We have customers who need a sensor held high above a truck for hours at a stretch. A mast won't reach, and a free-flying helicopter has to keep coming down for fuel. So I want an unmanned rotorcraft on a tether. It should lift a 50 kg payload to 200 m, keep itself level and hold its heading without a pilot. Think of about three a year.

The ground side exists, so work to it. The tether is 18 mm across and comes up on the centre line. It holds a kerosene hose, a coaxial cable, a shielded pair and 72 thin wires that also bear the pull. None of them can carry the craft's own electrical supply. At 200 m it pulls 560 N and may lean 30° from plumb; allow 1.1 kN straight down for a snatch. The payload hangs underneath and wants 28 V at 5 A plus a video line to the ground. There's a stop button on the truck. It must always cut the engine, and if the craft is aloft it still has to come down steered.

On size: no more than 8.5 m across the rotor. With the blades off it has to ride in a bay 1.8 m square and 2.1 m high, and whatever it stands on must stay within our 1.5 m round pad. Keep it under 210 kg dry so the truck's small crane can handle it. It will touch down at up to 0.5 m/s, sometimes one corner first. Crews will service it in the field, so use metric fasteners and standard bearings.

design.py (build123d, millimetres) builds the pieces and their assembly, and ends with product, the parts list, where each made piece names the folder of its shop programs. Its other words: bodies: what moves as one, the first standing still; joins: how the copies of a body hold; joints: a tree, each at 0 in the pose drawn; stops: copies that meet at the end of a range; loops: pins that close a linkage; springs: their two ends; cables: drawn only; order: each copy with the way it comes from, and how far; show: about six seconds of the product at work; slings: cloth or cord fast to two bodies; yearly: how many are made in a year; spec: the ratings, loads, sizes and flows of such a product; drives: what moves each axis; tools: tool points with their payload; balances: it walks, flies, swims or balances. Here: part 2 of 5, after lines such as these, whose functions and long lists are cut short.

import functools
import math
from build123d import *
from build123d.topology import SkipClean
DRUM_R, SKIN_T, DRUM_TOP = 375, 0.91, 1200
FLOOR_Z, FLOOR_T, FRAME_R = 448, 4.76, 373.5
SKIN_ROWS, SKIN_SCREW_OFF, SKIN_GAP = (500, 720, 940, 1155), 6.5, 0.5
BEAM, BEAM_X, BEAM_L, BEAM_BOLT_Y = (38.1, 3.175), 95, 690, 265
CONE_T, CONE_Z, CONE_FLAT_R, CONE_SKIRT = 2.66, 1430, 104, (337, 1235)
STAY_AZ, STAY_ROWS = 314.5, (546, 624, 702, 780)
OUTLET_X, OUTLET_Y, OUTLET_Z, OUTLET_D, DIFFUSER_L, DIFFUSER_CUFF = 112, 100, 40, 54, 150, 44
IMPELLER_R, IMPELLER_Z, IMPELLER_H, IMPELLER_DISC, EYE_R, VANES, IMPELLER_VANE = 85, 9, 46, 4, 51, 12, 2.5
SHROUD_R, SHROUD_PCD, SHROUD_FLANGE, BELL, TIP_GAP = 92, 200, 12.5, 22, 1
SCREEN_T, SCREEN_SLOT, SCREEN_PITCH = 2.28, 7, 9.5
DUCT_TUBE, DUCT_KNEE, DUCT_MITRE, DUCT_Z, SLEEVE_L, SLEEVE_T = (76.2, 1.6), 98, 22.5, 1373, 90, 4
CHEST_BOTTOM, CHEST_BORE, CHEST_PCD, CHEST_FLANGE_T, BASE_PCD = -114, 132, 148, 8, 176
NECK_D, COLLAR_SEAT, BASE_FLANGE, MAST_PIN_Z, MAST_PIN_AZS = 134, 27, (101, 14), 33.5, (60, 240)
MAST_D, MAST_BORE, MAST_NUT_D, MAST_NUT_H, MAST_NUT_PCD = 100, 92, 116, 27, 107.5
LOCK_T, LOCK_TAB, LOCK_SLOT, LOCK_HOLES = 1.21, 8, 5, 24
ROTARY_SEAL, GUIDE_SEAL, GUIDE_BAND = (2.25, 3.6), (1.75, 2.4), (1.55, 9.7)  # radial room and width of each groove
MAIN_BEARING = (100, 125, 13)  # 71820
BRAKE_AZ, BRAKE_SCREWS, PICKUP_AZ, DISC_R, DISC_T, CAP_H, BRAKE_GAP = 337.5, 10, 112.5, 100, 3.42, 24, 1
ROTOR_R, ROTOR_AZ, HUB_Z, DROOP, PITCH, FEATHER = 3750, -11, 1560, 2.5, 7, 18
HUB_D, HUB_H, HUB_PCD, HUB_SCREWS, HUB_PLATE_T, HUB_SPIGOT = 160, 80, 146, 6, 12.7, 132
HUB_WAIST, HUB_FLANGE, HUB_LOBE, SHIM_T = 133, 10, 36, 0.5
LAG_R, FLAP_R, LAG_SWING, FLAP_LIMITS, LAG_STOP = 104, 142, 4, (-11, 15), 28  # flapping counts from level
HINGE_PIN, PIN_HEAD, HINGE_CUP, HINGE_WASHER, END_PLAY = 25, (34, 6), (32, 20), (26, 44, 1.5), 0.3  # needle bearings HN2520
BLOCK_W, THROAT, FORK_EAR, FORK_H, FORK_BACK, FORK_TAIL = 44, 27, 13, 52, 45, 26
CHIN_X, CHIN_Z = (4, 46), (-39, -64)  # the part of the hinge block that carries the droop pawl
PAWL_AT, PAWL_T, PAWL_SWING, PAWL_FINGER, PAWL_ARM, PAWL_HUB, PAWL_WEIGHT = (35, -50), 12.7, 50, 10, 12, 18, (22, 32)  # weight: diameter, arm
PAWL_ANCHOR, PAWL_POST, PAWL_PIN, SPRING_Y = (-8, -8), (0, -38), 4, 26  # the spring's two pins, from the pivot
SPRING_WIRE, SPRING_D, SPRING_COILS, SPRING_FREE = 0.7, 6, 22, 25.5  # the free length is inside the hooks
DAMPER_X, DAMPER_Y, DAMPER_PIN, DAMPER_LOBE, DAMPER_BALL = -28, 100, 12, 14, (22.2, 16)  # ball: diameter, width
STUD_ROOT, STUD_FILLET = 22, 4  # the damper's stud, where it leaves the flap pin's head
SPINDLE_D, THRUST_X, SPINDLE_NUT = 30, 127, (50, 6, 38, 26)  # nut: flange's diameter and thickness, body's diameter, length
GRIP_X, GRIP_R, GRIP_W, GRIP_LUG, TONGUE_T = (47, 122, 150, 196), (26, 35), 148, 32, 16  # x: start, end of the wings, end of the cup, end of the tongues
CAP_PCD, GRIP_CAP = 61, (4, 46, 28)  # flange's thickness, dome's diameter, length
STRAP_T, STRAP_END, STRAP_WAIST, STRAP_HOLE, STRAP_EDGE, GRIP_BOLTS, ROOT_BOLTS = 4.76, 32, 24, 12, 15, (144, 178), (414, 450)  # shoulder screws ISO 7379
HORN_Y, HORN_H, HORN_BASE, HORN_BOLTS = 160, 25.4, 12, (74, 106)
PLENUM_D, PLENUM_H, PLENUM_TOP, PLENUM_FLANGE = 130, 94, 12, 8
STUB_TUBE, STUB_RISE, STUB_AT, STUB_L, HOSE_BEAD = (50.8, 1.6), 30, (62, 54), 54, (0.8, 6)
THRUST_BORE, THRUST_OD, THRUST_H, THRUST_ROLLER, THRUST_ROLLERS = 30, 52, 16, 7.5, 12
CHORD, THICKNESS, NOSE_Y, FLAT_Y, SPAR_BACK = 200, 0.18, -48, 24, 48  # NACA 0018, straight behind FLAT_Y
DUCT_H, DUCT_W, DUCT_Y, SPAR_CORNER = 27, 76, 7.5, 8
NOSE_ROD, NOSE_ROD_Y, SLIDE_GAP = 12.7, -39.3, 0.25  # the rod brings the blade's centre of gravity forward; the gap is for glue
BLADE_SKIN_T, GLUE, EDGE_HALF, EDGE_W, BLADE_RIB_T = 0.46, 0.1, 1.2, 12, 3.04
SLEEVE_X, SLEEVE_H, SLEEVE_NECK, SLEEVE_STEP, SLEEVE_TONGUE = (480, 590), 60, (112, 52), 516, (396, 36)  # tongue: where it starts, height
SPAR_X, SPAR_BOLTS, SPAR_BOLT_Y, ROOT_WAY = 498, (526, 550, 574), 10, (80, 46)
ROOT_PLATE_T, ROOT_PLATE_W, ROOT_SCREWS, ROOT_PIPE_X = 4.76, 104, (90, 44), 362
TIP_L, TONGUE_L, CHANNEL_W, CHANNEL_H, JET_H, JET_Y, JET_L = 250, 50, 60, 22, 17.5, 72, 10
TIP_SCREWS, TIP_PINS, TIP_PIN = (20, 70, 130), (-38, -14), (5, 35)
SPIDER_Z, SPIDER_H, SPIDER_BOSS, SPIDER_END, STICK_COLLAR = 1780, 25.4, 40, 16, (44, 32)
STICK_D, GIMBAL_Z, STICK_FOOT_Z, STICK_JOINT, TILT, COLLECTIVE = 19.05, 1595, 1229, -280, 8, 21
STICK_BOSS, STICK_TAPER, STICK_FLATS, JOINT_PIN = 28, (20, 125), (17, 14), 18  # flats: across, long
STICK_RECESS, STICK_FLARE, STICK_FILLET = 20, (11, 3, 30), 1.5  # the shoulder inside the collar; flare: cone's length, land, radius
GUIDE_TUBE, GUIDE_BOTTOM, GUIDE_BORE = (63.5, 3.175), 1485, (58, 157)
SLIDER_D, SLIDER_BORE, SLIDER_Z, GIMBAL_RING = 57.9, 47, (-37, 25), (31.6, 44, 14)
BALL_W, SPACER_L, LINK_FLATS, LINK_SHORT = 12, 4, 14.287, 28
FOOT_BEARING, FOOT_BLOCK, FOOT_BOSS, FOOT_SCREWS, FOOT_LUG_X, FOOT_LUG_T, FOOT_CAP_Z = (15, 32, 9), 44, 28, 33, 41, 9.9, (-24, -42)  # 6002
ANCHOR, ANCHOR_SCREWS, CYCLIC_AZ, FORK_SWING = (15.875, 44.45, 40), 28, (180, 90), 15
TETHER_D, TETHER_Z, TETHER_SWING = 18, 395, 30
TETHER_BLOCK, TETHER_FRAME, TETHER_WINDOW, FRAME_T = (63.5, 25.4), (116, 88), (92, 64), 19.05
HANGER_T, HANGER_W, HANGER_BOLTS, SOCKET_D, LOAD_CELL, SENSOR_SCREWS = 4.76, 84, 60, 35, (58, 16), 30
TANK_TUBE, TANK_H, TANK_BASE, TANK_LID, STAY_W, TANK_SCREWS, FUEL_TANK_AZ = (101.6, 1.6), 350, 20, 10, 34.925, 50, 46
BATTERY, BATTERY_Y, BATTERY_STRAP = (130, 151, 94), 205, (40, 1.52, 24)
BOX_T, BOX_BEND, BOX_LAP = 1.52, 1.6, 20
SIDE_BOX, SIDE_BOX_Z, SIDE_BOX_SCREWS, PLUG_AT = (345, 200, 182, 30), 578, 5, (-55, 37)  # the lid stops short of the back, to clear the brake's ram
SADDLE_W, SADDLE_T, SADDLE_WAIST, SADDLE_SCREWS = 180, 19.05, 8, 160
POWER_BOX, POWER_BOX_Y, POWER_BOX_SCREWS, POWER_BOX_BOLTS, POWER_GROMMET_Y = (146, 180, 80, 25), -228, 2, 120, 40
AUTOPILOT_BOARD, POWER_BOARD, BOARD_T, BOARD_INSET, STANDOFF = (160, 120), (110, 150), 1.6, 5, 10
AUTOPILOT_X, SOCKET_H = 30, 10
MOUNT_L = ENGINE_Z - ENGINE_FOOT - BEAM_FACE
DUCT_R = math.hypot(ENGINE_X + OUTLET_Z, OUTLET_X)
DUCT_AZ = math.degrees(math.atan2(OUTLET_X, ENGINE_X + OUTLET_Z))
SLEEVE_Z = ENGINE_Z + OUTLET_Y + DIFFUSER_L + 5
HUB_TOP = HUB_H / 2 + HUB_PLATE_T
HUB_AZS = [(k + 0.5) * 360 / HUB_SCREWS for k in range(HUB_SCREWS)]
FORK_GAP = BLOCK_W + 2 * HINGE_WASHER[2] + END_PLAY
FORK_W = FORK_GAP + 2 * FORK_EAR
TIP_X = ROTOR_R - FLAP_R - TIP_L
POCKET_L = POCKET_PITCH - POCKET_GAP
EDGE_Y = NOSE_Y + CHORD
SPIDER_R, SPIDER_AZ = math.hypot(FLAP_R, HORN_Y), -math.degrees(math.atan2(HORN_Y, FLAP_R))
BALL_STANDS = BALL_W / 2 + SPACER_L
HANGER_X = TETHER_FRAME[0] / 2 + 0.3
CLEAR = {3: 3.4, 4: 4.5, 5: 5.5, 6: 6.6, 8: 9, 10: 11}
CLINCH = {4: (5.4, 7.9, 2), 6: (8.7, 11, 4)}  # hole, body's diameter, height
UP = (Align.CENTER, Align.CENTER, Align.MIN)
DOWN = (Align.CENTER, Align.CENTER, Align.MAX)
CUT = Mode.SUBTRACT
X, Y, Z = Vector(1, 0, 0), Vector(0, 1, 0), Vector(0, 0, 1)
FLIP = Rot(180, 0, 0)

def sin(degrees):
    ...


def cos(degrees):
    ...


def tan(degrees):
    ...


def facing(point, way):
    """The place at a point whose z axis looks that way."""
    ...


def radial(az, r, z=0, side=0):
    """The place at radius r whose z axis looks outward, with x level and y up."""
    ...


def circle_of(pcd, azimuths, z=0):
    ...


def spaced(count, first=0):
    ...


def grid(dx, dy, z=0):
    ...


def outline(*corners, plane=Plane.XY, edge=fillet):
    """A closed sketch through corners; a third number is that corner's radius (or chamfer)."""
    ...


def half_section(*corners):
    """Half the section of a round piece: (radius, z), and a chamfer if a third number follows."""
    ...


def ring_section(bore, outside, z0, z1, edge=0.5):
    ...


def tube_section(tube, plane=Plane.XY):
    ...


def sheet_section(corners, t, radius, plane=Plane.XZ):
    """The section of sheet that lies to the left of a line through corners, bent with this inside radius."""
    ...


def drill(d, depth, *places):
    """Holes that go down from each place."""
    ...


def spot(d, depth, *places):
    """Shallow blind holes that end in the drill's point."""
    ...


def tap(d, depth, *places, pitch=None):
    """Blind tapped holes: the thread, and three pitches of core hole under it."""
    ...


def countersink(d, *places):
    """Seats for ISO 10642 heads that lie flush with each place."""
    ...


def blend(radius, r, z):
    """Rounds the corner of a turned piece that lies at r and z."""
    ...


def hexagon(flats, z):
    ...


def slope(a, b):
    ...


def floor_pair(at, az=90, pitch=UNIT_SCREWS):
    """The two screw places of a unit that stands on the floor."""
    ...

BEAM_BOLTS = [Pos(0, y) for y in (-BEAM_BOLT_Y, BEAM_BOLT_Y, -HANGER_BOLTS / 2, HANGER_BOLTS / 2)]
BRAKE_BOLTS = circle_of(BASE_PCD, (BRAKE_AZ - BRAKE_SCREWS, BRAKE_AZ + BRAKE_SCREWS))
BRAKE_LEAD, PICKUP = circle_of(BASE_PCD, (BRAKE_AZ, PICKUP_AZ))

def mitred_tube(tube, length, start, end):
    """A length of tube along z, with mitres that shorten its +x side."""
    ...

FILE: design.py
def make_inlet_screen():
    with BuildPart() as screen:
        with BuildSketch():
            Circle(SHROUD_PCD / 2 + 7)
            for y in ((k + 0.5) * SCREEN_PITCH for k in range(-8, 8)):
                length = round(math.sqrt((EYE_R + BELL + 5) ** 2 - y**2)) - 1
                with Locations((-2 - length / 2, y), (2 + length / 2, y)):
                    SlotOverall(length, SCREEN_SLOT, mode=CUT)
        extrude(amount=SCREEN_T)
        drill(CLEAR[5], SCREEN_T, *circle_of(SHROUD_PCD, spaced(6, 20), SCREEN_T))
    return screen.part


def make_diffuser():
    """Slows the air from the compressor's outlet to the duct's bore."""
    r, bore, cone = DUCT_TUBE[0] / 2, DUCT_TUBE[0] / 2 - DUCT_TUBE[1], DIFFUSER_L - DIFFUSER_CUFF
    with BuildPart() as diffuser:
        revolve(half_section((OUTLET_D / 2, 0), (OUTLET_D / 2 + 3, 0), (r, cone), (r, DIFFUSER_L, 0.5), (bore, DIFFUSER_L), (bore - 1, cone), (OUTLET_D / 2, 5)), Axis.Z)
    return diffuser.part


# The duct rises from its sleeve, and turns through two mitres into the air chest.
DUCT_FALL = DUCT_R - DUCT_KNEE
DUCT_LENGTHS = DUCT_Z - DUCT_FALL - SLEEVE_Z - 5, DUCT_FALL / sin(2 * DUCT_MITRE), DUCT_KNEE - 53


def make_duct_riser():
    return mitred_tube(DUCT_TUBE, DUCT_LENGTHS[0], 0, DUCT_MITRE)


def make_duct_gore():
    return mitred_tube(DUCT_TUBE, DUCT_LENGTHS[1], DUCT_MITRE, DUCT_MITRE)


def make_duct_spur():
    tube = mitred_tube(DUCT_TUBE, DUCT_LENGTHS[2], DUCT_MITRE, 0)
    with BuildPart() as spur:
        add(tube)
        drill(CHEST_BORE, 120, facing((60, 0, DUCT_KNEE), X))  # flush with the chest's bore
    return spur.part


MOUNT_TUBE = (25.4, 6.35)


def make_engine_mount():
    with BuildPart() as mount:
        extrude(tube_section(MOUNT_TUBE), MOUNT_L)
    return mount.part


# ================================================================ tanks
TANK_BORE = TANK_TUBE[0] - 2 * TANK_TUBE[1]
TANK_OUT, TANK_IN = radial(180, TANK_TUBE[0] / 2, 9), Pos(-25, 0, 0)
PORT_PITCH = 1  # ports are M10 x 1


def make_tank_shell():
    with BuildPart() as shell:
        extrude(tube_section(TANK_TUBE), TANK_H)
    return shell.part


def make_tank_base():
    r, spigot = TANK_TUBE[0] / 2, TANK_BORE / 2 - 0.15
    with BuildPart() as base:
        revolve(half_section((0, 0), (r, 0, 0.5), (r, TANK_BASE), (spigot, TANK_BASE), (spigot, TANK_BASE + 4, 1), (0, TANK_BASE + 4)), Axis.Z)
        tap(6, 13, *[Pos(0, side * TANK_SCREWS / 2) * FLIP for side in (-1, 1)])
        tap(10, 14, TANK_OUT, pitch=PORT_PITCH)
        spot(10 - PORT_PITCH, 35, TANK_OUT)
        drill(8, TANK_BASE - 5, Pos(-r + 26, 0, TANK_BASE + 4))
    return base.part


def make_tank_lid():
    r, spigot = TANK_TUBE[0] / 2, TANK_BORE / 2 - 0.15
    with BuildPart() as lid:
        revolve(half_section((0, -4), (spigot, -4, 1), (spigot, 0), (r, 0), (r, TANK_LID - 4, 0.5), (0, TANK_LID - 4)), Axis.Z)
        drill(10, TANK_LID, Pos(0, 0, TANK_LID - 4) * TANK_IN)
        drill(16, TANK_LID, Pos(15, 0, TANK_LID - 4))
    return lid.part


STAY_H = STAY_ROWS[-1] - STAY_ROWS[0] + 30


def make_tank_stay():
    with BuildPart() as stay:
        Box(STAY_W, 12.7, STAY_H, align=(Align.MAX, Align.CENTER, Align.MIN))
        tap(6, 13, *[radial(0, 0, z - STAY_ROWS[0] + 15) for z in STAY_ROWS])
    return stay.part


# ================================================================ tether joint; the origin is the gimbal's middle
def sensor_screws(face):
    return [face * Pos(side * SENSOR_SCREWS / 2, 0) for side in (-1, 1)]


ROLL_SENSOR, PITCH_SENSOR = radial(0, HANGER_X + HANGER_T), radial(90, TETHER_FRAME[1] / 2)
HANGER_LINE = [(HANGER_X, -18), (HANGER_X, FLOOR_Z - TETHER_Z), (BEAM_X + 16, FLOOR_Z - TETHER_Z)]


def make_tether_hanger():
    top = Pos(BEAM_X, 0, FLOOR_Z - TETHER_Z)
    with BuildPart() as hanger:
        extrude(sheet_section(HANGER_LINE[::-1], HANGER_T, 5), HANGER_W / 2, both=True)
        drill(CLEAR[8], HANGER_T, *[top * p for p in BEAM_BOLTS[2:]])
        drill(18, HANGER_T, top)  # round the head of the rear engine bolt
        drill(10.03, HANGER_T, ROLL_SENSOR)
        drill(3, HANGER_T, *sensor_screws(ROLL_SENSOR))
    return hanger.part


def make_tether_frame():
    with BuildPart() as frame:
        with BuildSketch():
            RectangleRounded(*TETHER_FRAME, 10)
            RectangleRounded(*TETHER_WINDOW, 7, mode=CUT)
        extrude(amount=FRAME_T / 2, both=True)
        drill(9.98, TETHER_FRAME[0], radial(0, TETHER_FRAME[0] / 2))
        drill(10.03, TETHER_FRAME[1], PITCH_SENSOR)
        drill(3, (TETHER_FRAME[1] - TETHER_WINDOW[1]) / 2, *sensor_screws(PITCH_SENSOR))
    return frame.part


SOCKET_KEY = radial(0, TETHER_BLOCK[0] / 2)  # a set screw that keeps the socket from turning


def make_tether_block():
    size, height = TETHER_BLOCK
    with BuildPart() as block:
        Box(size, size, height)
        drill(SOCKET_D + 0.5, height, Pos(0, 0, height / 2))
        drill(9.98, size, radial(90, size / 2))
        drill(5, size / 2, SOCKET_KEY)
    return block.part


SOCKET_SEAT, SOCKET_END = TETHER_BLOCK[1] / 2 + LOAD_CELL[1], -110
TETHER_TOP, CLIP_Z = SOCKET_SEAT + 8, -TETHER_BLOCK[1] / 2 - 0.2


def make_tether_socket():
    """The tether's 72 wires are splayed and potted in the cone; its hose and lines go on through."""
    r, bore, top = SOCKET_D / 2, TETHER_D / 2 + 0.5, TETHER_TOP
    with BuildPart() as socket:
        revolve(half_section((bore, SOCKET_END, 1), (r, SOCKET_END, 3), (r, CLIP_Z - 1.6), (r - 1, CLIP_Z - 1.6), (r - 1, CLIP_Z), (r, CLIP_Z),  # DIN 471 groove
                             (r, SOCKET_SEAT), (25, SOCKET_SEAT), (25, top, 1), (14, top), (bore, top - 70)), Axis.Z)
        spot(5.2, 2.5, radial(0, r))
    return socket.part


# ================================================================ electronics boxes; z points from the back to the lid
def box_screws(size, count):
    pitch = (size[0] - 50) / (count - 1)
    return [facing(((k - (count - 1) / 2) * pitch, side * size[1] / 2, size[3] + BOX_LAP / 2), Y * side) for side in (-1, 1) for k in range(count)]


def board_holes(board):
    return grid(board[0] - 2 * BOARD_INSET, board[1] - 2 * BOARD_INSET)


def tray_walls(size, screws):
    """A back with two tall ends, and a lip on each side for the lid's screws."""
    x, y, top, corner = size[0] / 2, size[1] / 2 - BOX_T, size[2] - BOX_T - 0.2, BOX_T + BOX_BEND + 1.5
    lip = size[3] + BOX_LAP
    extrude(sheet_section([(-x, top), (-x, 0), (x, 0), (x, top)], BOX_T, BOX_BEND), y - corner, both=True)
    extrude(sheet_section([(-y, lip), (-y, 0), (y, 0), (y, lip)], BOX_T, BOX_BEND, Plane.YZ), x - corner, both=True)
    drill(CLINCH[4][0], 2 * BOX_T, *box_screws(size, screws))


def box_lid(size, screws):
    y = size[1] / 2
    with BuildPart() as lid:
        extrude(sheet_section([(y, size[3]), (y, size[2]), (-y, size[2]), (-y, size[3])], BOX_T, BOX_BEND, Plane.YZ), size[0] / 2, both=True)
        drill(CLEAR[4], BOX_T, *box_screws(size, screws))
    return lid.part


SIDE_BOX_BOLTS = [Pos(z - SIDE_BOX_Z, side * SKIN_SCREW_OFF, BOX_T) for z in SKIN_ROWS[:2] for side in (-1, 1)]
SADDLE_BOLTS = [Pos(z - SIDE_BOX_Z, side * SADDLE_SCREWS / 2, BOX_T) for z in SKIN_ROWS[:2] for side in (-1, 1)]
PLUG = facing((SIDE_BOX[0] / 2, -PLUG_AT[0], PLUG_AT[1]), X)
COMPASS = Plane((-SIDE_BOX[0] / 2 + BOX_T, 0, 122), x_dir=Z, z_dir=X).location
POWER_GROMMETS = [facing((side * POWER_BOX[0] / 2, y, 56), X * side) for side in (-1, 1) for y in (POWER_GROMMET_Y, -POWER_GROMMET_Y)]


def make_side_box_tray():
    with BuildPart() as tray:
        tray_walls(SIDE_BOX, SIDE_BOX_SCREWS)
        drill(CLEAR[4], BOX_T, *SIDE_BOX_BOLTS, *SADDLE_BOLTS)
        drill(4.2, BOX_T, *[Pos(AUTOPILOT_X, 0, BOX_T) * p for p in board_holes(AUTOPILOT_BOARD)])
        drill(25.5, BOX_T, PLUG)
        drill(CLEAR[4], BOX_T, *[COMPASS * p for p in floor_pair((0, 0))])
    return tray.part


def make_saddle():
    """Lies between the side box's back, at z = 0, and the drum."""
    with BuildPart() as saddle:
        with BuildSketch(Plane.YZ):
            Rectangle(SADDLE_W, 30, align=(Align.CENTER, Align.MAX))
            with Locations((0, -SADDLE_WAIST - DRUM_R)):
                Circle(DRUM_R, mode=CUT)
        extrude(amount=SADDLE_T / 2, both=True)
        drill(CLEAR[4], 10, *[Pos(0, side * SKIN_SCREW_OFF) for side in (-1, 1)])
        tap(4, 10, *[Pos(0, side * SADDLE_SCREWS / 2) for side in (-1, 1)])
    return saddle.part


def make_side_box_lid():
    return box_lid(SIDE_BOX, SIDE_BOX_SCREWS)


def make_power_box_tray():
    with BuildPart() as tray:
        tray_walls(POWER_BOX, POWER_BOX_SCREWS)
        drill(CLEAR[4], BOX_T, *[Pos(side * (POWER_BOX_BOLTS + 6) / 2, 0, BOX_T) for side in (-1, 1)])
        drill(4.2, BOX_T, *[Pos(0, 0, BOX_T) * p for p in board_holes(POWER_BOARD)])
        drill(30, BOX_T, *POWER_GROMMETS)
    return tray.part


def make_power_box_lid():
    return box_lid(POWER_BOX, POWER_BOX_SCREWS)


def bare_board(size):
    with BuildPart() as board:
        Box(*size, BOARD_T, align=UP)
        drill(3.2, BOARD_T, *[Pos(0, 0, BOARD_T) * p for p in board_holes(size)])
    return board.part


def make_autopilot_board():
    return bare_board(AUTOPILOT_BOARD)


def make_power_board():
    return bare_board(POWER_BOARD)


STRAP_HALF = BATTERY[1] / 2 + 0.5
BATTERY_STRAP_LINE = [(-STRAP_HALF - BATTERY_STRAP[2], 0), (-STRAP_HALF, 0), (-STRAP_HALF, BATTERY[2]), (STRAP_HALF, BATTERY[2]), (STRAP_HALF, 0), (STRAP_HALF + BATTERY_STRAP[2], 0)]
BATTERY_EAR_LINE = [(side * (BATTERY[0] / 2 + 0.2), BATTERY[2] - drop) for side, drop in ((-1, 25), (-1, 0), (1, 0), (1, 25))]


def make_battery_strap():
    width, t, foot = BATTERY_STRAP
    with BuildPart() as strap:
        extrude(sheet_section(BATTERY_STRAP_LINE, t, BOX_BEND, Plane.YZ), width / 2, both=True)
        extrude(sheet_section(BATTERY_EAR_LINE, t, BOX_BEND), width / 2, both=True)
        drill(CLEAR[4], t, *[Pos(0, side * (BATTERY[1] + foot + 6) / 2, t) for side in (-1, 1)])
    return strap.part


# ================================================================ mast and air chest
BEARING_SEAT = HUB_Z - HUB_H / 2 - CONE_Z
GUIDE_TOP = HUB_Z + HUB_TOP + PLENUM_H


MAST_PINS = [radial(az, NECK_D / 2, MAST_PIN_Z) for az in MAST_PIN_AZS]  # they hold the mast up, and against the turn of its nut


def make_mast_base():
    bore, neck, low, (rim, t) = CHEST_BORE / 2, NECK_D / 2, CHEST_BOTTOM, BASE_FLANGE
    with BuildPart() as base:
        revolve(half_section((bore, low, 1.5), (80, low, 0.5), (80, low + 14), (bore + 5, low + 14), (bore + 5, -t), (rim, -t), (rim, 0, 0.5), (neck, 0),
                             (neck, 40, 3), (54, 48), (54, BEARING_SEAT, 0.5), (MAST_D / 2 + 0.06, BEARING_SEAT, 0.5), (MAST_D / 2 + 0.06, COLLAR_SEAT, 1),
                             (58, COLLAR_SEAT), (58, 0), (bore, -t)), Axis.Z)
        drill(DUCT_TUBE[0] + 0.3, 30, radial(DUCT_AZ, 80, DUCT_Z - CONE_Z))
        drill(6, t, *circle_of(BASE_PCD, spaced(8)))
        drill(CLEAR[6], t, *BRAKE_BOLTS, BRAKE_LEAD)
        drill(8, t, PICKUP)
        drill(5.98, 20, *MAST_PINS)
        drill(5, 14, *circle_of(CHEST_PCD, spaced(6), low + 14))
    return base.part


def stick_room(z):
    """The radius that the stick sweeps at this height, tilted fully with the collective up."""
    return round((GIMBAL_Z + COLLECTIVE - z) * tan(TILT) + STICK_D / 2 + 1.5, 1)


def make_chest_floor():
    """Shuts the air chest, and keeps the air from the stick; z = 0 is the chest's underside."""
    low, z0, socket = -CHEST_FLANGE_T, CONE_Z + CHEST_BOTTOM, GUIDE_TUBE[0] / 2 + GUIDE_GAP
    top, knee, spigot = GUIDE_BOTTOM + 20 - z0, 150, CHEST_BORE / 2 - 0.05
    with BuildPart() as floor:
        revolve(half_section((stick_room(z0 + low), low), (80, low, 0.5), (80, 0), (spigot, 0), (spigot, 3), (spigot - 2.3, 3), (spigot - 2.3, 7), (spigot, 7),
                             (spigot, 10, 1), (stick_room(z0 + 10) + 3, 10), (socket + 3, knee), (socket + 3, top, 0.5), (socket, top, 1.5), (socket, knee)), Axis.Z)
        drill(CLEAR[5], CHEST_FLANGE_T, *circle_of(CHEST_PCD, spaced(6)))
    return floor.part


MAST_THREAD = BEARING_SEAT + HUB_H - COLLAR_SEAT  # the nut's face, from the collar
MAST_TOP = MAST_THREAD + MAST_NUT_H + 3
LOCK_SCREWS = circle_of(MAST_NUT_PCD, (45, 225))


def make_mast():
    r, bore = MAST_D / 2, MAST_BORE / 2
    with BuildPart() as mast:
        revolve(half_section((bore + 4, -8), (56, -8, 0.5), (56, 0, 0.5), (r, 0), (r, MAST_THREAD - 2), (r - 1.1, MAST_THREAD - 2), (r - 1.1, MAST_THREAD + 2),
                             (r, MAST_THREAD + 2), (r, MAST_TOP, 1), (bore, MAST_TOP, 0.5), (bore, 6)), Axis.Z)  # thread M100 x 1.5
        with Locations((0, 0, MAST_TOP)):
            Box(MAST_D + 2, LOCK_TAB + 0.3, LOCK_SLOT, align=DOWN, mode=CUT)  # for the lock ring's tabs
        drill(5.98, 24, *[Pos(0, 0, -COLLAR_SEAT) * p for p in MAST_PINS])
    return mast.part


def make_mast_nut():
    """Its outside, ground and hard-chromed, is the track of the rotary seals."""
    with BuildPart() as nut:
        revolve(half_section((MAST_D / 2, 0, 1), (54, 0), (54, 2), (MAST_NUT_D / 2, 2), (MAST_NUT_D / 2, MAST_NUT_H, 1.5), (MAST_D / 2, MAST_NUT_H, 1)), Axis.Z)
        spot(4, 6, *circle_of(MAST_NUT_PCD, spaced(4), MAST_NUT_H))  # for a pin spanner
        tap(3, 7, *[Pos(0, 0, MAST_NUT_H) * p for p in LOCK_SCREWS])
    return nut.part


def make_lock_ring():
    """Keyed to the mast, and screwed to the nut through the pair of holes that comes nearest."""
    with BuildPart() as ring:
        with BuildSketch():
            Circle(MAST_NUT_D / 2 - 0.5)
            Circle(MAST_D / 2 + 0.2, mode=CUT)
            with PolarLocations(MAST_BORE / 2 + 4.5, 2):
                RectangleRounded(8, LOCK_TAB, 1)
        extrude(amount=LOCK_T)
        drill(CLEAR[3], LOCK_T, *circle_of(MAST_NUT_PCD, spaced(LOCK_HOLES), LOCK_T))
    return ring.part


SPACER_HALF = HUB_H / 2 - MAIN_BEARING[2]


def make_inner_spacer():
    with BuildPart() as spacer:
        revolve(ring_section(MAST_D + 0.2, 107, -SPACER_HALF, SPACER_HALF), Axis.Z)
    return spacer.part


def make_outer_spacer():
    with BuildPart() as spacer:
        revolve(ring_section(118, MAIN_BEARING[1] - 0.2, -SPACER_HALF, SPACER_HALF), Axis.Z)
    return spacer.part


# ================================================================ hub
def make_hub_barrel():
    """Of steel, so that it keeps its grip on the bearings' outer rings when hot."""
    h, bore, spigot, r = HUB_H / 2, MAIN_BEARING[1] / 2 - 0.015, HUB_SPIGOT / 2 - 0.03, HUB_D / 2
    upper = [(HUB_WAIST / 2, h - HUB_FLANGE, 1.5), (r, h - HUB_FLANGE), (r, h, 0.5), (spigot, h), (spigot, h + 5, 0.5), (bore, h + 5, 0.5)]
    with BuildPart() as barrel:
        revolve(half_section(*upper, *[(c[0], -c[1], *c[2:]) for c in upper[::-1]]), Axis.Z)
        drill(6, HUB_FLANGE, *circle_of(HUB_PCD, HUB_AZS, h), *circle_of(HUB_PCD, HUB_AZS, HUB_FLANGE - h))
    return barrel.part


def tangents(*circles):
    """The corners and radii of the outline that wraps these circles, (x, y, radius), taken anticlockwise."""
    sides = []
    for (ax, ay, ra), (bx, by, rb) in zip(circles, circles[1:] + circles[:1]):
        out = slope((ax, ay), (bx, by)) - math.degrees(math.acos((ra - rb) / math.dist((ax, ay), (bx, by))))
        sides.append(out)
    turns = [((after - before) % 360 / 2, before) for before, after in zip(sides[-1:] + sides, sides)]
    return [(x + r / cos(half) * cos(before + half), y + r / cos(half) * sin(before + half), r) for (x, y, r), (half, before) in zip(circles, turns)]


def make_hub_plate():
    lobes = [(LAG_R, 0, HUB_LOBE), (DAMPER_X, DAMPER_Y, DAMPER_LOBE), (-LAG_R, 0, HUB_LOBE), (-DAMPER_X, -DAMPER_Y, DAMPER_LOBE)]
    with BuildPart() as plate:
        extrude(outline(*tangents(*lobes)), HUB_PLATE_T, dir=Z)
        top = Pos(0, 0, HUB_PLATE_T)
        drill(HUB_SPIGOT, HUB_PLATE_T, top)
        drill(CLEAR[6], HUB_PLATE_T, *circle_of(HUB_PCD, HUB_AZS, HUB_PLATE_T))
        drill(HINGE_PIN - 0.03, HUB_PLATE_T, *circle_of(2 * LAG_R, (0, 180), HUB_PLATE_T))
        drill(7.98, HUB_PLATE_T, *circle_of(2 * (LAG_R + LAG_STOP), (0, 180), HUB_PLATE_T))
        drill(DAMPER_PIN + 0.03, HUB_PLATE_T, *[top * Pos(x, y) for x, y, _ in lobes[1::2]])
    return plate.part


SEAL_BORE, CLAMP_R = MAST_NUT_D / 2 + 0.3, MAIN_BEARING[1] / 2 - 0.05
SEAL_ZS = (0.5, 9)


def make_bearing_cap():
    with BuildPart() as cap:
        revolve(half_section((SEAL_BORE, -CAP_H, 0.5), (HUB_D / 2, -CAP_H, 0.5), (HUB_D / 2, 0, 0.5), (CLAMP_R, 0), (CLAMP_R, HUB_PLATE_T, 0.5), (SEAL_BORE, HUB_PLATE_T, 0.5)), Axis.Z)
        drill(CLEAR[6], CAP_H, *circle_of(HUB_PCD, HUB_AZS))
    return cap.part


def make_brake_disc():
    with BuildPart() as disc:
        extrude(tube_section((2 * DISC_R, DISC_R - 60)), DISC_T)
        drill(CLEAR[6], DISC_T, *circle_of(HUB_PCD, HUB_AZS, DISC_T))
        drill(8, DISC_T, *circle_of(BASE_PCD, spaced(12, 15), DISC_T))  # counted by the pickup
    return disc.part


def stub_place(az):
    """Where a stub passes the plenum's wall; z runs out along it."""
    return Rot(0, 0, az) * Pos(STUB_AT[0], 0, STUB_AT[1]) * Rot(0, 90 - STUB_RISE, 0)


GUIDE_PINS = [radial(az, PLENUM_D / 2, PLENUM_H - PLENUM_TOP / 2) for az in (90, 270)]  # they hold the guide tube when the hot plenum lets go


def make_plenum():
    r, ceiling, spigot = PLENUM_D / 2, PLENUM_H - PLENUM_TOP, SHIM_T - HUB_PLATE_T
    groove, half = MAST_NUT_D / 2 + ROTARY_SEAL[0], ROTARY_SEAL[1] / 2
    grooves = [corner for z in SEAL_ZS[::-1] for corner in ((SEAL_BORE, z + half), (groove, z + half), (groove, z - half), (SEAL_BORE, z - half))]
    with BuildPart() as plenum:
        revolve(half_section((SEAL_BORE, spigot, 1), (CLAMP_R, spigot, 0.5), (CLAMP_R, 0), (HUB_D / 2, 0), (HUB_D / 2, PLENUM_FLANGE, 0.5), (r, PLENUM_FLANGE),
                             (r, PLENUM_H, 2), (31.5, PLENUM_H, 0.5), (31.5, ceiling, 0.5), (SEAL_BORE, ceiling), *grooves), Axis.Z)
        drill(CLEAR[6], PLENUM_FLANGE, *circle_of(HUB_PCD, HUB_AZS, PLENUM_FLANGE))
        drill(STUB_TUBE[0] + 0.3, 50, *[stub_place(az) * Pos(0, 0, 23) for az in (0, 180)])
        drill(5.98, 36, *GUIDE_PINS)
        drill(3, 24, *[radial(az, HUB_D / 2, sum(SEAL_ZS) / 2) for az in (60, 240)])  # what passes the upper seal goes out here, not through the bearings
    return plenum.part


STUB_IN = 9  # the mitred end lies this far inside the wall


def hose_tail(start, end):
    """Half the section of a pipe whose end has a bead, behind which the hose is clamped."""
    r, (high, wide) = STUB_TUBE[0] / 2, HOSE_BEAD
    return half_section((r - STUB_TUBE[1], start), (r, start), (r, end - wide), (r + high, end - wide), (r + high, end - wide + 2), (r - 0.5, end), (r - STUB_TUBE[1], end))


STUB_START = -STUB_IN - 15


def make_plenum_stub():
    with BuildPart() as stub:
        revolve(hose_tail(STUB_START, STUB_L), Axis.Z)
        split(bisect_by=Plane((0, 0, -STUB_IN), z_dir=(sin(STUB_RISE), 0, cos(STUB_RISE))), keep=Keep.TOP)
    return stub.part


# ================================================================ lag, flap and feather hinges; the origin is on the flap hinge
BLOCK_H = HUB_H - 2 * HINGE_WASHER[2] - END_PLAY
LAG_X = LAG_R - FLAP_R
CUP_SEAT = HINGE_CUP[0] - 0.04  # the bearings' drawn cups are pressed in
STOP_HOLE = round(8 + 2 * LAG_STOP * sin(LAG_SWING), 1)
PAWL_R = -FORK_H / 2 - PAWL_AT[1] * cos(DROOP) - PAWL_AT[0] * sin(DROOP)  # the finger just reaches the drooping spindle
PAWL_SLOT = PAWL_T + 0.5
PAWL_FLOOR = PAWL_AT[0] - PAWL_R * sin(PAWL_SWING + math.degrees(math.asin(PAWL_FINGER / 2 / PAWL_R)))  # the finger, swung out, lies against it
PAWL_SLOT_Z = -29
NIPPLES = [facing((LAG_X, -BLOCK_W / 2, 0), -Y), Pos(8, 0, THROAT)]


def stop_face(angle, z):
    """A point at height z on the face that the fork's throat meets at this flap angle."""
    return ((THROAT - z * sin(angle)) / cos(angle), z)


def across_block(x, z):
    return facing((x, BLOCK_W / 2, z), Y)


def make_hinge_block():
    h, back, neck, (low, high) = BLOCK_H / 2, LAG_X - BLOCK_W / 2, LAG_X + BLOCK_W / 2 + 2, FLAP_LIMITS
    chin = [(CHIN_X[0], -h, 6.5), (CHIN_X[0], CHIN_Z[1], 3), (CHIN_X[1], CHIN_Z[1], 3), (CHIN_X[1], CHIN_Z[0], 3), (*stop_face(low, CHIN_Z[0]), 6.5)]
    nose = [stop_face(low, -8), stop_face(high, 14), stop_face(high, THROAT), (neck, THROAT, 6.5), (neck, h, 1)]
    with BuildPart() as block:
        extrude(outline((back, -h, 0.5), *chin, *nose, (back, h, 0.5), plane=Plane.XZ), BLOCK_W / 2, both=True)
        with BuildSketch(Plane.YZ.offset(PAWL_FLOOR)):
            with Locations((0, CHIN_Z[1])):
                SlotCenterToCenter(2 * (PAWL_SLOT_Z - CHIN_Z[1]), PAWL_SLOT, rotation=90)
        extrude(amount=CHIN_X[1], mode=CUT)
        drill(CUP_SEAT, BLOCK_H, Pos(LAG_X, 0, h))
        drill(CUP_SEAT, BLOCK_W, across_block(0, 0))
        drill(STOP_HOLE, 12, facing((LAG_X + LAG_STOP, 0, -h), -Z))  # round the lag stop
        drill(7.98, BLOCK_W, across_block(*PAWL_AT))
        drill(PAWL_PIN, BLOCK_W, across_block(PAWL_AT[0] + PAWL_ANCHOR[0], PAWL_AT[1] + PAWL_ANCHOR[1]))
        drill(6, 18, *NIPPLES)
    return block.part


def make_droop_pawl():
    """Props the resting blade. From 150 rpm its weight flies out against the spring, and at 275 rpm the finger is clear; the origin is the pivot."""
    d, arm = PAWL_WEIGHT
    with BuildPart() as pawl:
        with BuildSketch(Plane.XZ):
            Rectangle(PAWL_FINGER, PAWL_R, align=(Align.CENTER, Align.MIN))
            Circle(PAWL_R, mode=Mode.INTERSECT)
            Circle(PAWL_HUB / 2)
            Rectangle(PAWL_ARM, arm, align=(Align.CENTER, Align.MAX))
            with Locations((0, -arm)):
                Circle(d / 2)
        extrude(amount=PAWL_T / 2, both=True)
        drill(8.03, PAWL_T, facing((0, PAWL_T / 2, 0), Y))
        drill(PAWL_PIN, PAWL_T, facing((PAWL_POST[0], PAWL_T / 2, PAWL_POST[1]), Y))
    return pawl.part


SPRING_L = math.dist(PAWL_ANCHOR, PAWL_POST) - PAWL_PIN


def make_pawl_spring():
    """Drawn from pin to pin; its hooks reach on round the pins' necks."""
    with BuildPart() as spring:
        extrude(tube_section((SPRING_D, SPRING_WIRE)), SPRING_L)
    return spring.part


PIN_OVER, PIN_THREAD, SPLIT_PIN_AT = 0.1, 25, 19  # the washer seats on the pin's shoulder, so that the nut doesn't pinch the hinge
STUD_BALL = DAMPER_Y - FORK_W / 2


def hinge_pin(grip, *stud):
    """Head under z = 0, a ground shank through this grip, and an M16 x 1.5 thread with a hole for the split pin."""
    r, shoulder, (head, t) = HINGE_PIN / 2 - 0.005, grip + PIN_OVER, PIN_HEAD
    end = shoulder + PIN_THREAD
    with BuildPart() as pin:
        revolve(half_section(*stud or [(0, -t)], (head / 2, -t, 1), (head / 2, 0), (r - 0.3, 0), (r - 0.3, 2.5), (r, 2.5), (r, shoulder, 0.5),
                             (6.9, shoulder), (6.9, shoulder + 3), (8, shoulder + 3), (8, end, 1.1), (0, end)), Axis.Z)
        drill(4, 16, radial(90, 8, shoulder + SPLIT_PIN_AT))
        if stud:
            blend(STUD_FILLET, *stud[-1])
        else:
            spot(4, 3, *[FLIP * p for p in circle_of(27, (0, 180), t)])  # for a pin spanner
    return pin.part


def make_lag_pin():
    return hinge_pin(2 * HUB_TOP)


def make_flap_pin():
    """A stud on its head carries the ball of the lag damper, and ends in an M10 thread."""
    r, near, far = DAMPER_PIN / 2 - 0.01, DAMPER_BALL[1] / 2 - STUD_BALL, -DAMPER_BALL[1] / 2 - STUD_BALL
    return hinge_pin(FORK_W, (0, far - 14), (5, far - 14, 1), (5, far - 2), (3.9, far - 2), (3.9, far + 1), (r, far + 1, 0.3), (r, near), (7.8, near), (STUD_ROOT / 2, -PIN_HEAD[1]))


NUT_X = THRUST_X + THRUST_H
NUT_END, SPINDLE_THREAD, NUT_PIN_X = NUT_X + SPINDLE_NUT[3], NUT_X + 6, NUT_X + 21


def spindle_blank():
    """The turned spindle, along x, before its fork is milled. Its journal runs on through the thrust bearing's shaft washer."""
    r, head, relief, end = SPINDLE_D / 2 - 0.02, 44, SPINDLE_THREAD - 3, NUT_END + 1
    section = outline((0, -FORK_TAIL), (head, -FORK_TAIL, 6), (head, FORK_BACK, 6), (r, FORK_BACK, 1.5), (r, relief - 0.5), (r - 0.5, relief), (10.9, relief), (10.9, SPINDLE_THREAD),
                      (12, SPINDLE_THREAD), (12, end - 1), (11, end), (0, end), plane=Plane.XZ)
    return Rot(0, 90, 0) * section


def make_spindle():
    with BuildPart() as spindle:
        revolve(spindle_blank(), Axis.X)  # thread M24 x 1.5
        Box(4 * NUT_END, FORK_W, FORK_H, mode=Mode.INTERSECT)
        with Locations((THROAT, 0, 0)):
            Box(60, FORK_GAP, FORK_H, align=(Align.MAX, Align.CENTER, Align.CENTER), mode=CUT)
        drill(HINGE_PIN - 0.03, FORK_W, facing((0, FORK_W / 2, 0), Y))
        drill(3.98, 24, Pos(NUT_PIN_X, 0, 12))
    return spindle.part


def make_spindle_nut():
    """Its flange backs the whole track of the thrust bearing. Set for end play, it is pinned to the spindle; the thread is M24 x 1.5."""
    flange, t, body, length = SPINDLE_NUT
    room = SPINDLE_THREAD - NUT_X - 1
    with BuildPart() as nut:
        revolve(half_section((SPINDLE_D / 2 + 0.1, 0, 0.3), (flange / 2, 0, 0.5), (flange / 2, t, 0.5), (body / 2, t, 1.5), (body / 2, length, 1), (12, length, 1),
                             (12, room, 1), (SPINDLE_D / 2 + 0.1, room)), Axis.Z)
        drill(3.98, body, radial(0, body / 2, NUT_PIN_X - NUT_X))
        spot(5, 3.5, *[radial(az, body / 2, length - 10) for az in (90, 270)])  # for a hook spanner
    return nut.part


def strap_bolts(xs, y):
    return [facing((x, side * y, 0), Y * side) for side in (-1, 1) for x in xs]


def tongues(x, height):
    """The two tongues that the straps are bolted to, one ply on each face."""
    with BuildSketch(Plane.YZ.offset(x)) as sketch:
        with GridLocations(GRIP_W - TONGUE_T, 0, 2, 1):
            RectangleRounded(TONGUE_T, height, 2)
    return sketch.sketch


CAP_SCREWS = circle_of(CAP_PCD, spaced(4, 45))
GRIP_END = facing((GRIP_X[2], 0, 0), X)

def make_grip():
    start, wings, cup, end = GRIP_X
    with BuildPart() as grip:
        with BuildSketch(Plane.YZ.offset(start)) as section:
            Circle(GRIP_R[0])
            RectangleRounded(GRIP_W, GRIP_LUG, 2)
            fillet([v for v in section.vertices() if abs(math.hypot(v.X, v.Y) - GRIP_R[0]) < 0.01], 12)
        extrude(amount=wings - start)
        with Locations(GRIP_END):
            Cylinder(GRIP_R[1], cup - wings, align=DOWN)
        extrude(tongues(wings, GRIP_LUG), end - wings)
        drill(34, cup, GRIP_END)
        drill(THRUST_OD + 0.1, cup - THRUST_X, GRIP_END)
        tap(4, 10, *[GRIP_END * p for p in CAP_SCREWS])
        drill(STRAP_HOLE, TONGUE_T, *strap_bolts(GRIP_BOLTS, GRIP_W / 2))
        tap(10, 22, *strap_bolts(HORN_BOLTS, GRIP_W / 2)[:2])
    return grip.part


def make_grip_cap():
    """Keeps the grease in the thrust bearing."""
    t, dome, length = GRIP_CAP
    room = SPINDLE_NUT[2] / 2 + 1.5
    with BuildPart() as cap:
        revolve(half_section((room, 0, 0.5), (GRIP_R[1], 0), (GRIP_R[1], t, 0.5), (dome / 2, t), (dome / 2, length, 2), (3, length), (3, length - 6), (room, length - 6)), Axis.Z)
        drill(CLEAR[4], t, *[Pos(0, 0, t) * p for p in CAP_SCREWS])
    return cap.part


def make_strap():
    a, b, end, waist = GRIP_BOLTS[0] - STRAP_EDGE, ROOT_BOLTS[1] + STRAP_EDGE, STRAP_END / 2, STRAP_WAIST / 2
    upper = [(a, end, 8), (a + 80, end, 200), (a + 120, waist, 200), (b - 120, waist, 200), (b - 80, end, 200), (b, end, 8)]
    with BuildPart() as strap:
        extrude(outline(*upper, *[(x, -y, r) for x, y, r in upper[::-1]]), STRAP_T, dir=Z)
        drill(STRAP_HOLE, STRAP_T, *[Pos(x, 0, STRAP_T) for x in GRIP_BOLTS + ROOT_BOLTS])
    return strap.part


def make_pitch_horn():
    base, end, tail = -GRIP_W / 2, BALL_STANDS - HORN_Y, GRIP_X[1]
    plan = outline((tail, base, 2), (34, base, 10), (-11, end + 36, 20), (-11, end, 2), (11, end, 2), (11, end + 24, 8), (54, base - HORN_BASE, 8), (tail, base - HORN_BASE, 2))
    with BuildPart() as horn:
        extrude(plan, HORN_H / 2, both=True)
        drill(CLEAR[10], HORN_BASE, *strap_bolts(HORN_BOLTS, HORN_BASE - base)[:2])
        tap(8, 18, facing((0, end, 0), -Y))
    return horn.part


# ================================================================ blades; sections lie in y (chord) and z
def naca(y):
    """Half the thickness of the NACA four-digit section at y."""
    u = (y - NOSE_Y) / CHORD
    return 5 * THICKNESS * CHORD * (0.2969 * math.sqrt(u) - 0.126 * u - 0.3516 * u**2 + 0.2843 * u**3 - 0.1015 * u**4)


def tail_half(y, under=0.0):
    """Half the thickness behind FLAT_Y, so far under the surface."""
    return naca(FLAT_Y) + (EDGE_HALF - naca(FLAT_Y)) * (y - FLAT_Y) / (EDGE_Y - FLAT_Y) - under


UNDER_SKIN = BLADE_SKIN_T + GLUE
TAIL_ANGLE = math.degrees(math.atan2(naca(FLAT_Y) - EDGE_HALF, EDGE_Y - FLAT_Y))


def airfoil(back, x, grow=0.0):
    """The curved nose, closed by the upper corners in back and their mirror images."""
    upper = []
    for y in (NOSE_Y + (FLAT_Y - NOSE_Y) * (k / 10) ** 2 for k in range(11)):
        lean = math.atan2(naca(y + 1e-6) - naca(y), 1e-6)
        upper.append((y - grow * math.sin(lean), naca(y) + grow * math.cos(lean) * (y > NOSE_Y)))
    with BuildSketch(Plane.YZ.offset(x)) as sketch:
        with BuildLine():
            Spline([(y, -z) for y, z in upper[:0:-1]] + upper)
            Polyline(upper[-1], *back, *[(y, -z) for y, z in [*back[::-1], upper[-1]]])
        make_face()
    return sketch.sketch


def duct_section(x, less=0.0):
    with BuildSketch(Plane.YZ.offset(x)) as sketch:
        with Locations((DUCT_Y, 0)):
            SlotOverall(DUCT_W - 2 * less, DUCT_H - 2 * less)
    return sketch.sketch


def tip_screw_seat(x):
    return Pos(x, DUCT_Y, naca(DUCT_Y) - 0.3)


UNPITCH = Rot(PITCH, 0, 0)


def spar_outside(x, step, grow=0.0):
    """The spar's outline, with or without the step that the skins lie in. Its rear corners are round, for the milled root sleeve."""
    half = lambda y: tail_half(y, UNDER_SKIN - grow)
    with BuildSketch(Plane.YZ.offset(x)) as sketch:
        add(Plane.YZ.offset(x).to_local_coords(airfoil([(FLAT_Y, half(FLAT_Y))] * step + [(SPAR_BACK + grow, half(SPAR_BACK + grow))], x, grow)))
        fillet(sketch.vertices().group_by(Axis.X)[-1], SPAR_CORNER + grow)
    return sketch.sketch


def tip_pin_holes(x):
    drill(TIP_PIN[0] - 0.02, 40, *[Pos(x + pin, DUCT_Y, 20) for pin in TIP_PINS])


def make_spar():
    length = TIP_X - SPAR_X
    with BuildPart() as spar:
        extrude(spar_outside(SPAR_X, step=True), length, dir=X)
        extrude(duct_section(SPAR_X), length, dir=X, mode=CUT)
        drill(NOSE_ROD + 2 * SLIDE_GAP, length, facing((TIP_X, NOSE_ROD_Y, 0), X))
        drill(8.2, SLEEVE_H, *[UNPITCH * Pos(x, SPAR_BOLT_Y, SLEEVE_H / 2) for x in SPAR_BOLTS])
        tip_pin_holes(TIP_X)
    return spar.part


def make_nose_weight():
    with BuildPart() as rod:
        Cylinder(NOSE_ROD / 2, TIP_X - SPAR_X - 1, align=UP)
    return rod.part


SKIN_W = round((EDGE_Y - FLAT_Y) / cos(TAIL_ANGLE) - 0.3, 1)


def make_blade_skin():
    with BuildPart() as skin:
        Box(POCKET_L, SKIN_W, BLADE_SKIN_T)
    return skin.part


def wedge(y0, y1, plane):
    upper = [(y, tail_half(y, UNDER_SKIN)) for y in (y0, y1)]
    return outline(*upper, *[(y, -z) for y, z in upper[::-1]], plane=plane)


def make_trailing_edge():
    with BuildPart() as edge:
        extrude(wedge(EDGE_Y - EDGE_W, EDGE_Y, Plane.YZ), POCKET_L, dir=X)
    return edge.part


def make_blade_rib():
    with BuildPart() as rib:
        extrude(wedge(SPAR_BACK + GLUE, EDGE_Y - EDGE_W - GLUE, Plane.XY), BLADE_RIB_T, dir=Z)
        for y, d in ((62, 16), (82, 11), (98, 8)):
            drill(d, BLADE_RIB_T, Pos(y, 0, BLADE_RIB_T))
    return rib.part


def root_outline(x, width, height):
    with BuildSketch(Plane.YZ.offset(x)) as sketch:
        RectangleRounded(width, height, 10)
    return sketch.sketch


def root_screws(x):
    return [Plane.YZ.offset(x).location * p * FLIP for p in grid(*ROOT_SCREWS)]


def make_root_sleeve():
    """Its hollow, milled to suit the spar as it measures, holds the blade at its mean pitch."""
    start, end = SLEEVE_X
    with BuildPart() as sleeve:
        extrude(root_outline(start, GRIP_W, SLEEVE_H), SLEEVE_STEP - start)
        extrude(root_outline(SLEEVE_STEP, *SLEEVE_NECK), end - SLEEVE_STEP)
        extrude(tongues(SLEEVE_TONGUE[0], SLEEVE_TONGUE[1]), start - SLEEVE_TONGUE[0])
        extrude(UNPITCH.inverse() * spar_outside(SPAR_X, step=False, grow=SLIDE_GAP), end - SPAR_X, dir=X, mode=CUT)
        extrude(root_outline(start, *ROOT_WAY), SPAR_X - start, mode=CUT)
        drill(8.2, SLEEVE_H, *[Pos(x, SPAR_BOLT_Y, SLEEVE_H / 2) for x in SPAR_BOLTS])
        drill(STRAP_HOLE, TONGUE_T, *strap_bolts(ROOT_BOLTS, GRIP_W / 2))
        tap(5, 13, *root_screws(start))
    return sleeve.part


def make_root_plate():
    with BuildPart() as plate:
        extrude(root_outline(SLEEVE_X[0], ROOT_PLATE_W, SLEEVE_H), -ROOT_PLATE_T)
        drill(STUB_TUBE[0] + 0.3, ROOT_PLATE_T, facing((SLEEVE_X[0], 0, 0), X))
        drill(CLEAR[5], ROOT_PLATE_T, *root_screws(SLEEVE_X[0] - ROOT_PLATE_T))
    return plate.part


def make_root_pipe():
    with BuildPart() as pipe:
        revolve(hose_tail(ROOT_PIPE_X + 1 - SLEEVE_X[0], 0), Axis.Z)
    return pipe.part


JET_X = TIP_L - 12 - CHANNEL_W / 2


def channel_plan(width):
    """One of the two passages beside the turning vane (width is signed), from the spar round to the jet."""
    vane, bend = math.copysign(4, width), 44
    edges = []
    for off in (vane, width):
        edges.append([(-TONGUE_L - 12, DUCT_Y - off), (JET_X + off, DUCT_Y - off, bend + off), (JET_X + off, JET_Y + 12)])
    return outline(*edges[0], *edges[1][::-1])


def tip_half(side):
    """The upper (1) or lower (-1) half of the tip: a tongue for the spar, two passages, and the jet that blows aft."""
    back = [(EDGE_Y, EDGE_HALF)]
    notch = outline((JET_X - CHANNEL_W / 2 - 8, JET_Y, 7), (TIP_L + 10, JET_Y), (TIP_L + 10, EDGE_Y + 10), (JET_X - CHANNEL_W / 2 - 8, EDGE_Y + 10))
    with BuildPart() as tip:
        extrude(airfoil(back, 0), TIP_L, dir=X)
        extrude(duct_section(0, SLIDE_GAP), -TONGUE_L, dir=X)
        split(bisect_by=Plane.XY, keep=Keep.TOP if side > 0 else Keep.BOTTOM)
        extrude(notch, 30, both=True, mode=CUT)
        for width in (-CHANNEL_W / 2, CHANNEL_W / 2):
            extrude(channel_plan(width), JET_H / 2, both=True, mode=CUT)
            with BuildSketch():  # deeper up to the throat
                add(channel_plan(width))
                with Locations((JET_X, JET_Y - JET_L)):
                    Rectangle(100, 40, align=(Align.CENTER, Align.MIN), mode=CUT)
                fillet([v for v in vertices() if abs(v.Y - JET_Y + JET_L) < 0.01], 5)
            extrude(amount=CHANNEL_H / 2, both=True, mode=CUT)
        for y0, y1 in ((46, 76), (80, 106)):  # lightening pockets
            extrude(outline((8, y0, 7), (150, y0, 7), (150, y1, 7), (8, y1, 7)), round(tail_half(y1) - 1.6), both=True, mode=CUT)
        tip_pin_holes(0)
        if side > 0:
            drill(CLEAR[4], 20, *[Pos(x, DUCT_Y, 20) for x in TIP_SCREWS])
            countersink(4, *[tip_screw_seat(x) for x in TIP_SCREWS])
        else:
            drill(4, 20, *[Pos(x, DUCT_Y, 0) for x in TIP_SCREWS])
    return tip.part


def make_tip_upper():
    return tip_half(1)


def make_tip_lower():
    return tip_half(-1)


# ================================================================ pitch control
KEY_AZS, KEY_D, KEY_SLOT, SLOT_Z = (45, 225), 8, 3.5, sum(SLIDER_Z) / 2
GUIDE_SEAL_Z, GUIDE_BAND_Z, GUIDE_GAP = 2.5, 7, 0.2  # where the two grooves start; the tube's room in the chest floor
GUIDE_SEAL_R, GUIDE_BAND_R = GUIDE_TUBE[0] / 2 + GUIDE_GAP - GUIDE_SEAL[0], GUIDE_TUBE[0] / 2 + GUIDE_GAP - GUIDE_BAND[0] - 0.03


def make_guide_tube():
    """Its foot runs in the chest floor on a guide band, with a seal under it."""
    r, bore, top = GUIDE_TUBE[0] / 2, GUIDE_TUBE[0] / 2 - GUIDE_TUBE[1], GUIDE_TOP - GUIDE_BOTTOM
    groove = lambda z, floor, width: [(r, z), (floor, z), (floor, z + width), (r, z + width)]
    grooves = groove(GUIDE_SEAL_Z, GUIDE_SEAL_R, GUIDE_SEAL[1]) + groove(GUIDE_BAND_Z, GUIDE_BAND_R, GUIDE_BAND[1])
    with BuildPart() as tube:
        revolve(half_section((bore, GUIDE_BORE[1]), (GUIDE_BORE[0] / 2, GUIDE_BORE[1]), (GUIDE_BORE[0] / 2, 0, 0.5), (r, 0, 1), *grooves,
                             (r, top - PLENUM_TOP), (31.53, top - PLENUM_TOP), (31.53, top, 0.5), (bore, top, 1)), Axis.Z)
        drill(KEY_D - 0.02, 5, *[radial(az, r, GIMBAL_Z + SLOT_Z - GUIDE_BOTTOM) for az in KEY_AZS])
        drill(5.98, PLENUM_D / 2, *[Pos(0, 0, top - PLENUM_H) * pin for pin in GUIDE_PINS])
    return tube.part


def make_slider():
    with BuildPart() as slider:
        revolve(ring_section(SLIDER_BORE, SLIDER_D, *SLIDER_Z, 1), Axis.Z)
        drill(5.98, SLIDER_D, radial(0, SLIDER_D / 2))
        with BuildSketch(*[radial(az, SLIDER_D / 2 - KEY_SLOT, SLOT_Z) for az in KEY_AZS]):  # their ends stop the collective
            SlotCenterToCenter(2 * COLLECTIVE - 0.1, KEY_D + 0.1, rotation=90)
        extrude(amount=2 * KEY_SLOT, mode=CUT)
    return slider.part


def make_gimbal_ring():
    bore, outside, height = GIMBAL_RING
    with BuildPart() as ring:
        revolve(ring_section(bore, outside, -height / 2, height / 2), Axis.Z)
        drill(6.03, outside, radial(0, outside / 2), radial(90, outside / 2))
    return ring.part


STICK_COLLAR_Z = SPIDER_Z - SPIDER_H / 2 - STICK_COLLAR[1]
STICK_SHOULDER = STICK_COLLAR_Z + STICK_RECESS
STICK_PIN_AZ = SPIDER_AZ + 90


STICK_FLAT_ZS = STICK_JOINT + 44, STICK_JOINT - 20
JOINT_PIN_AT = radial(90, STICK_D / 2, STICK_JOINT + JOINT_PIN)


def spanner_flats(z):
    across, length = STICK_FLATS
    with Locations(*[(0, side * (across / 2 + 2), z) for side in (-1, 1)]):
        Box(STICK_D, 4, length, mode=CUT)


def make_stick():
    """The origin is the gimbal's middle. The nut clamps spider and collar onto a flared shoulder, which takes their bending; both threads are M12."""
    r, seat, top, (boss, taper) = STICK_D / 2, STICK_SHOULDER - GIMBAL_Z, SPIDER_Z + SPIDER_H / 2 - GIMBAL_Z, STICK_TAPER
    cone, land, flare = STICK_FLARE
    waist = (r, seat - land - cone)
    with BuildPart() as stick:
        revolve(half_section((0, STICK_JOINT), (r, STICK_JOINT, 0.5), (r, -taper), (STICK_BOSS / 2, -boss), (STICK_BOSS / 2, boss), (r, taper), waist,
                             (STICK_BOSS / 2, seat - land), (STICK_BOSS / 2, seat),
                             (7.99, seat), (7.99, top - 3, 0.5), (4.8, top - 3), (4.8, top), (6, top), (6, top + 19, 1.1), (0, top + 19)), Axis.Z)
        blend(flare, *waist)
        blend(STICK_FILLET, 7.99, seat)
        drill(5.98, STICK_BOSS, radial(90, STICK_BOSS / 2), radial(STICK_PIN_AZ, r, SPIDER_Z - GIMBAL_Z))
        tap(12, 26, facing((0, 0, STICK_JOINT), -Z))
        drill(3.98, STICK_D, JOINT_PIN_AT)
        spanner_flats(STICK_FLAT_ZS[0])
    return stick.part


def make_stick_foot():
    """Tightened into the stick with two spanners, and then pinned; both threads are M12."""
    r, foot, joint = STICK_D / 2, STICK_FOOT_Z - GIMBAL_Z, STICK_JOINT
    journal, width = FOOT_BEARING[0] / 2, FOOT_BEARING[2]
    with BuildPart() as stick:
        revolve(half_section((0, foot - 26), (6, foot - 26, 1.1), (6, foot - width - 1), (4.8, foot - width - 1), (4.8, foot - width + 2), (journal, foot - width + 2, 0.5),
                             (journal, foot + width), (r, foot + width), (r, joint, 0.5), (4.8, joint), (4.8, joint + 3), (6, joint + 3), (6, joint + 23, 1.1), (0, joint + 23)), Axis.Z)
        drill(3.98, STICK_D, JOINT_PIN_AT)
        spanner_flats(STICK_FLAT_ZS[1])
    return stick.part


def make_stick_collar():
    (d, h), recess = STICK_COLLAR, STICK_BOSS / 2 + 0.5
    with BuildPart() as collar:
        revolve(half_section((recess, 0, 0.5), (d / 2, 0, 1), (d / 2, 10), (SPIDER_BOSS / 2 - 2, h), (8.1, h, 0.5), (8.1, STICK_RECESS, STICK_FILLET), (recess, STICK_RECESS)), Axis.Z)
    return collar.part


def make_spider():
    end, half = SPIDER_R - BALL_STANDS, SPIDER_END / 2
    plan = outline((end, -half, 2), (end, half, 2), (0, SPIDER_BOSS / 2, 300), (-end, half, 2), (-end, -half, 2), (0, -SPIDER_BOSS / 2, 300))
    with BuildPart() as spider:
        extrude(plan, SPIDER_H / 2, both=True)
        drill(16, SPIDER_H, Pos(0, 0, SPIDER_H / 2))
        for x, d in ((40, 20), (70, 16), (98, 14), (124, 12)):
            drill(d, SPIDER_H, *circle_of(2 * x, (0, 180), SPIDER_H / 2))
        drill(6, SPIDER_BOSS, radial(90, SPIDER_BOSS / 2))
        tap(8, 18, radial(0, end), radial(180, end))
    return spider.part


LINK_L = SPIDER_Z - HUB_Z


def make_pitch_link():
    """M8 below and M8 x 1 above: a turn of the link changes its length by 0.25, to track the blade."""
    with BuildPart() as link:
        extrude(hexagon(LINK_FLATS, LINK_SHORT), LINK_L - 2 * LINK_SHORT)
        tap(8, 20, facing((0, 0, LINK_SHORT), -Z))
        tap(8, 20, Pos(0, 0, LINK_L - LINK_SHORT), pitch=1)
    return link.part


def make_ball_spacer():
    with BuildPart() as spacer:
        revolve(half_section((4.1, 0), (4.9, 0), (6.5, SPACER_L), (4.1, SPACER_L)), Axis.Z)
    return spacer.part


def make_foot_housing():
    half, low, top = FOOT_BLOCK / 2, FOOT_CAP_Z[0], FOOT_BEARING[2] + 5
    with BuildPart() as housing:
        with BuildSketch(Plane.XY.offset(low)):
            add(outline((-half, -half), (half, -half, 3), (half, FOOT_BOSS, 3), (-half, FOOT_BOSS)))
        extrude(amount=top - low)
        extrude(outline((-half, -9), (-FOOT_LUG_X - 9, -9, 8), (-FOOT_LUG_X - 9, 9, 8), (-half, 9), plane=Plane.XZ), FOOT_LUG_T / 2, both=True)  # lug for the fork
        drill(FOOT_BEARING[1], FOOT_BEARING[2] - low, facing((0, 0, low), -Z))
        drill(27, 10, Pos(0, 0, top))
        drill(9.98, 10, facing((-FOOT_LUG_X, 5, 0), Y))
        tap(4, 12, *[p * FLIP for p in grid(FOOT_SCREWS, FOOT_SCREWS, low)])
        drill(10, FOOT_BOSS, radial(90, FOOT_BOSS))
    return housing.part


def make_foot_cap():
    face, end, spigot = *FOOT_CAP_Z, FOOT_BEARING[1] / 2 - 0.05
    with BuildPart() as cap:
        revolve(half_section((5, end), (12, end, 0.5), (12, face - 6), (28, face - 6, 0.5), (28, face), (spigot, face), (spigot, -FOOT_BEARING[2], 0.5),
                             (13.5, -FOOT_BEARING[2]), (13.5, face - 3), (5, face - 3)), Axis.Z)
        drill(CLEAR[4], 6, *grid(FOOT_SCREWS, FOOT_SCREWS, face))
    return cap.part


def make_anchor_block():
    with BuildPart() as block:
        Box(*ANCHOR, align=(Align.MIN, Align.CENTER, Align.MIN))
        drill(10, ANCHOR[0], radial(0, ANCHOR[0], STICK_FOOT_Z - DRUM_TOP))
        tap(6, 16, *[Pos(ANCHOR[0] / 2, side * ANCHOR_SCREWS / 2) * FLIP for side in (-1, 1)])
    return block.part
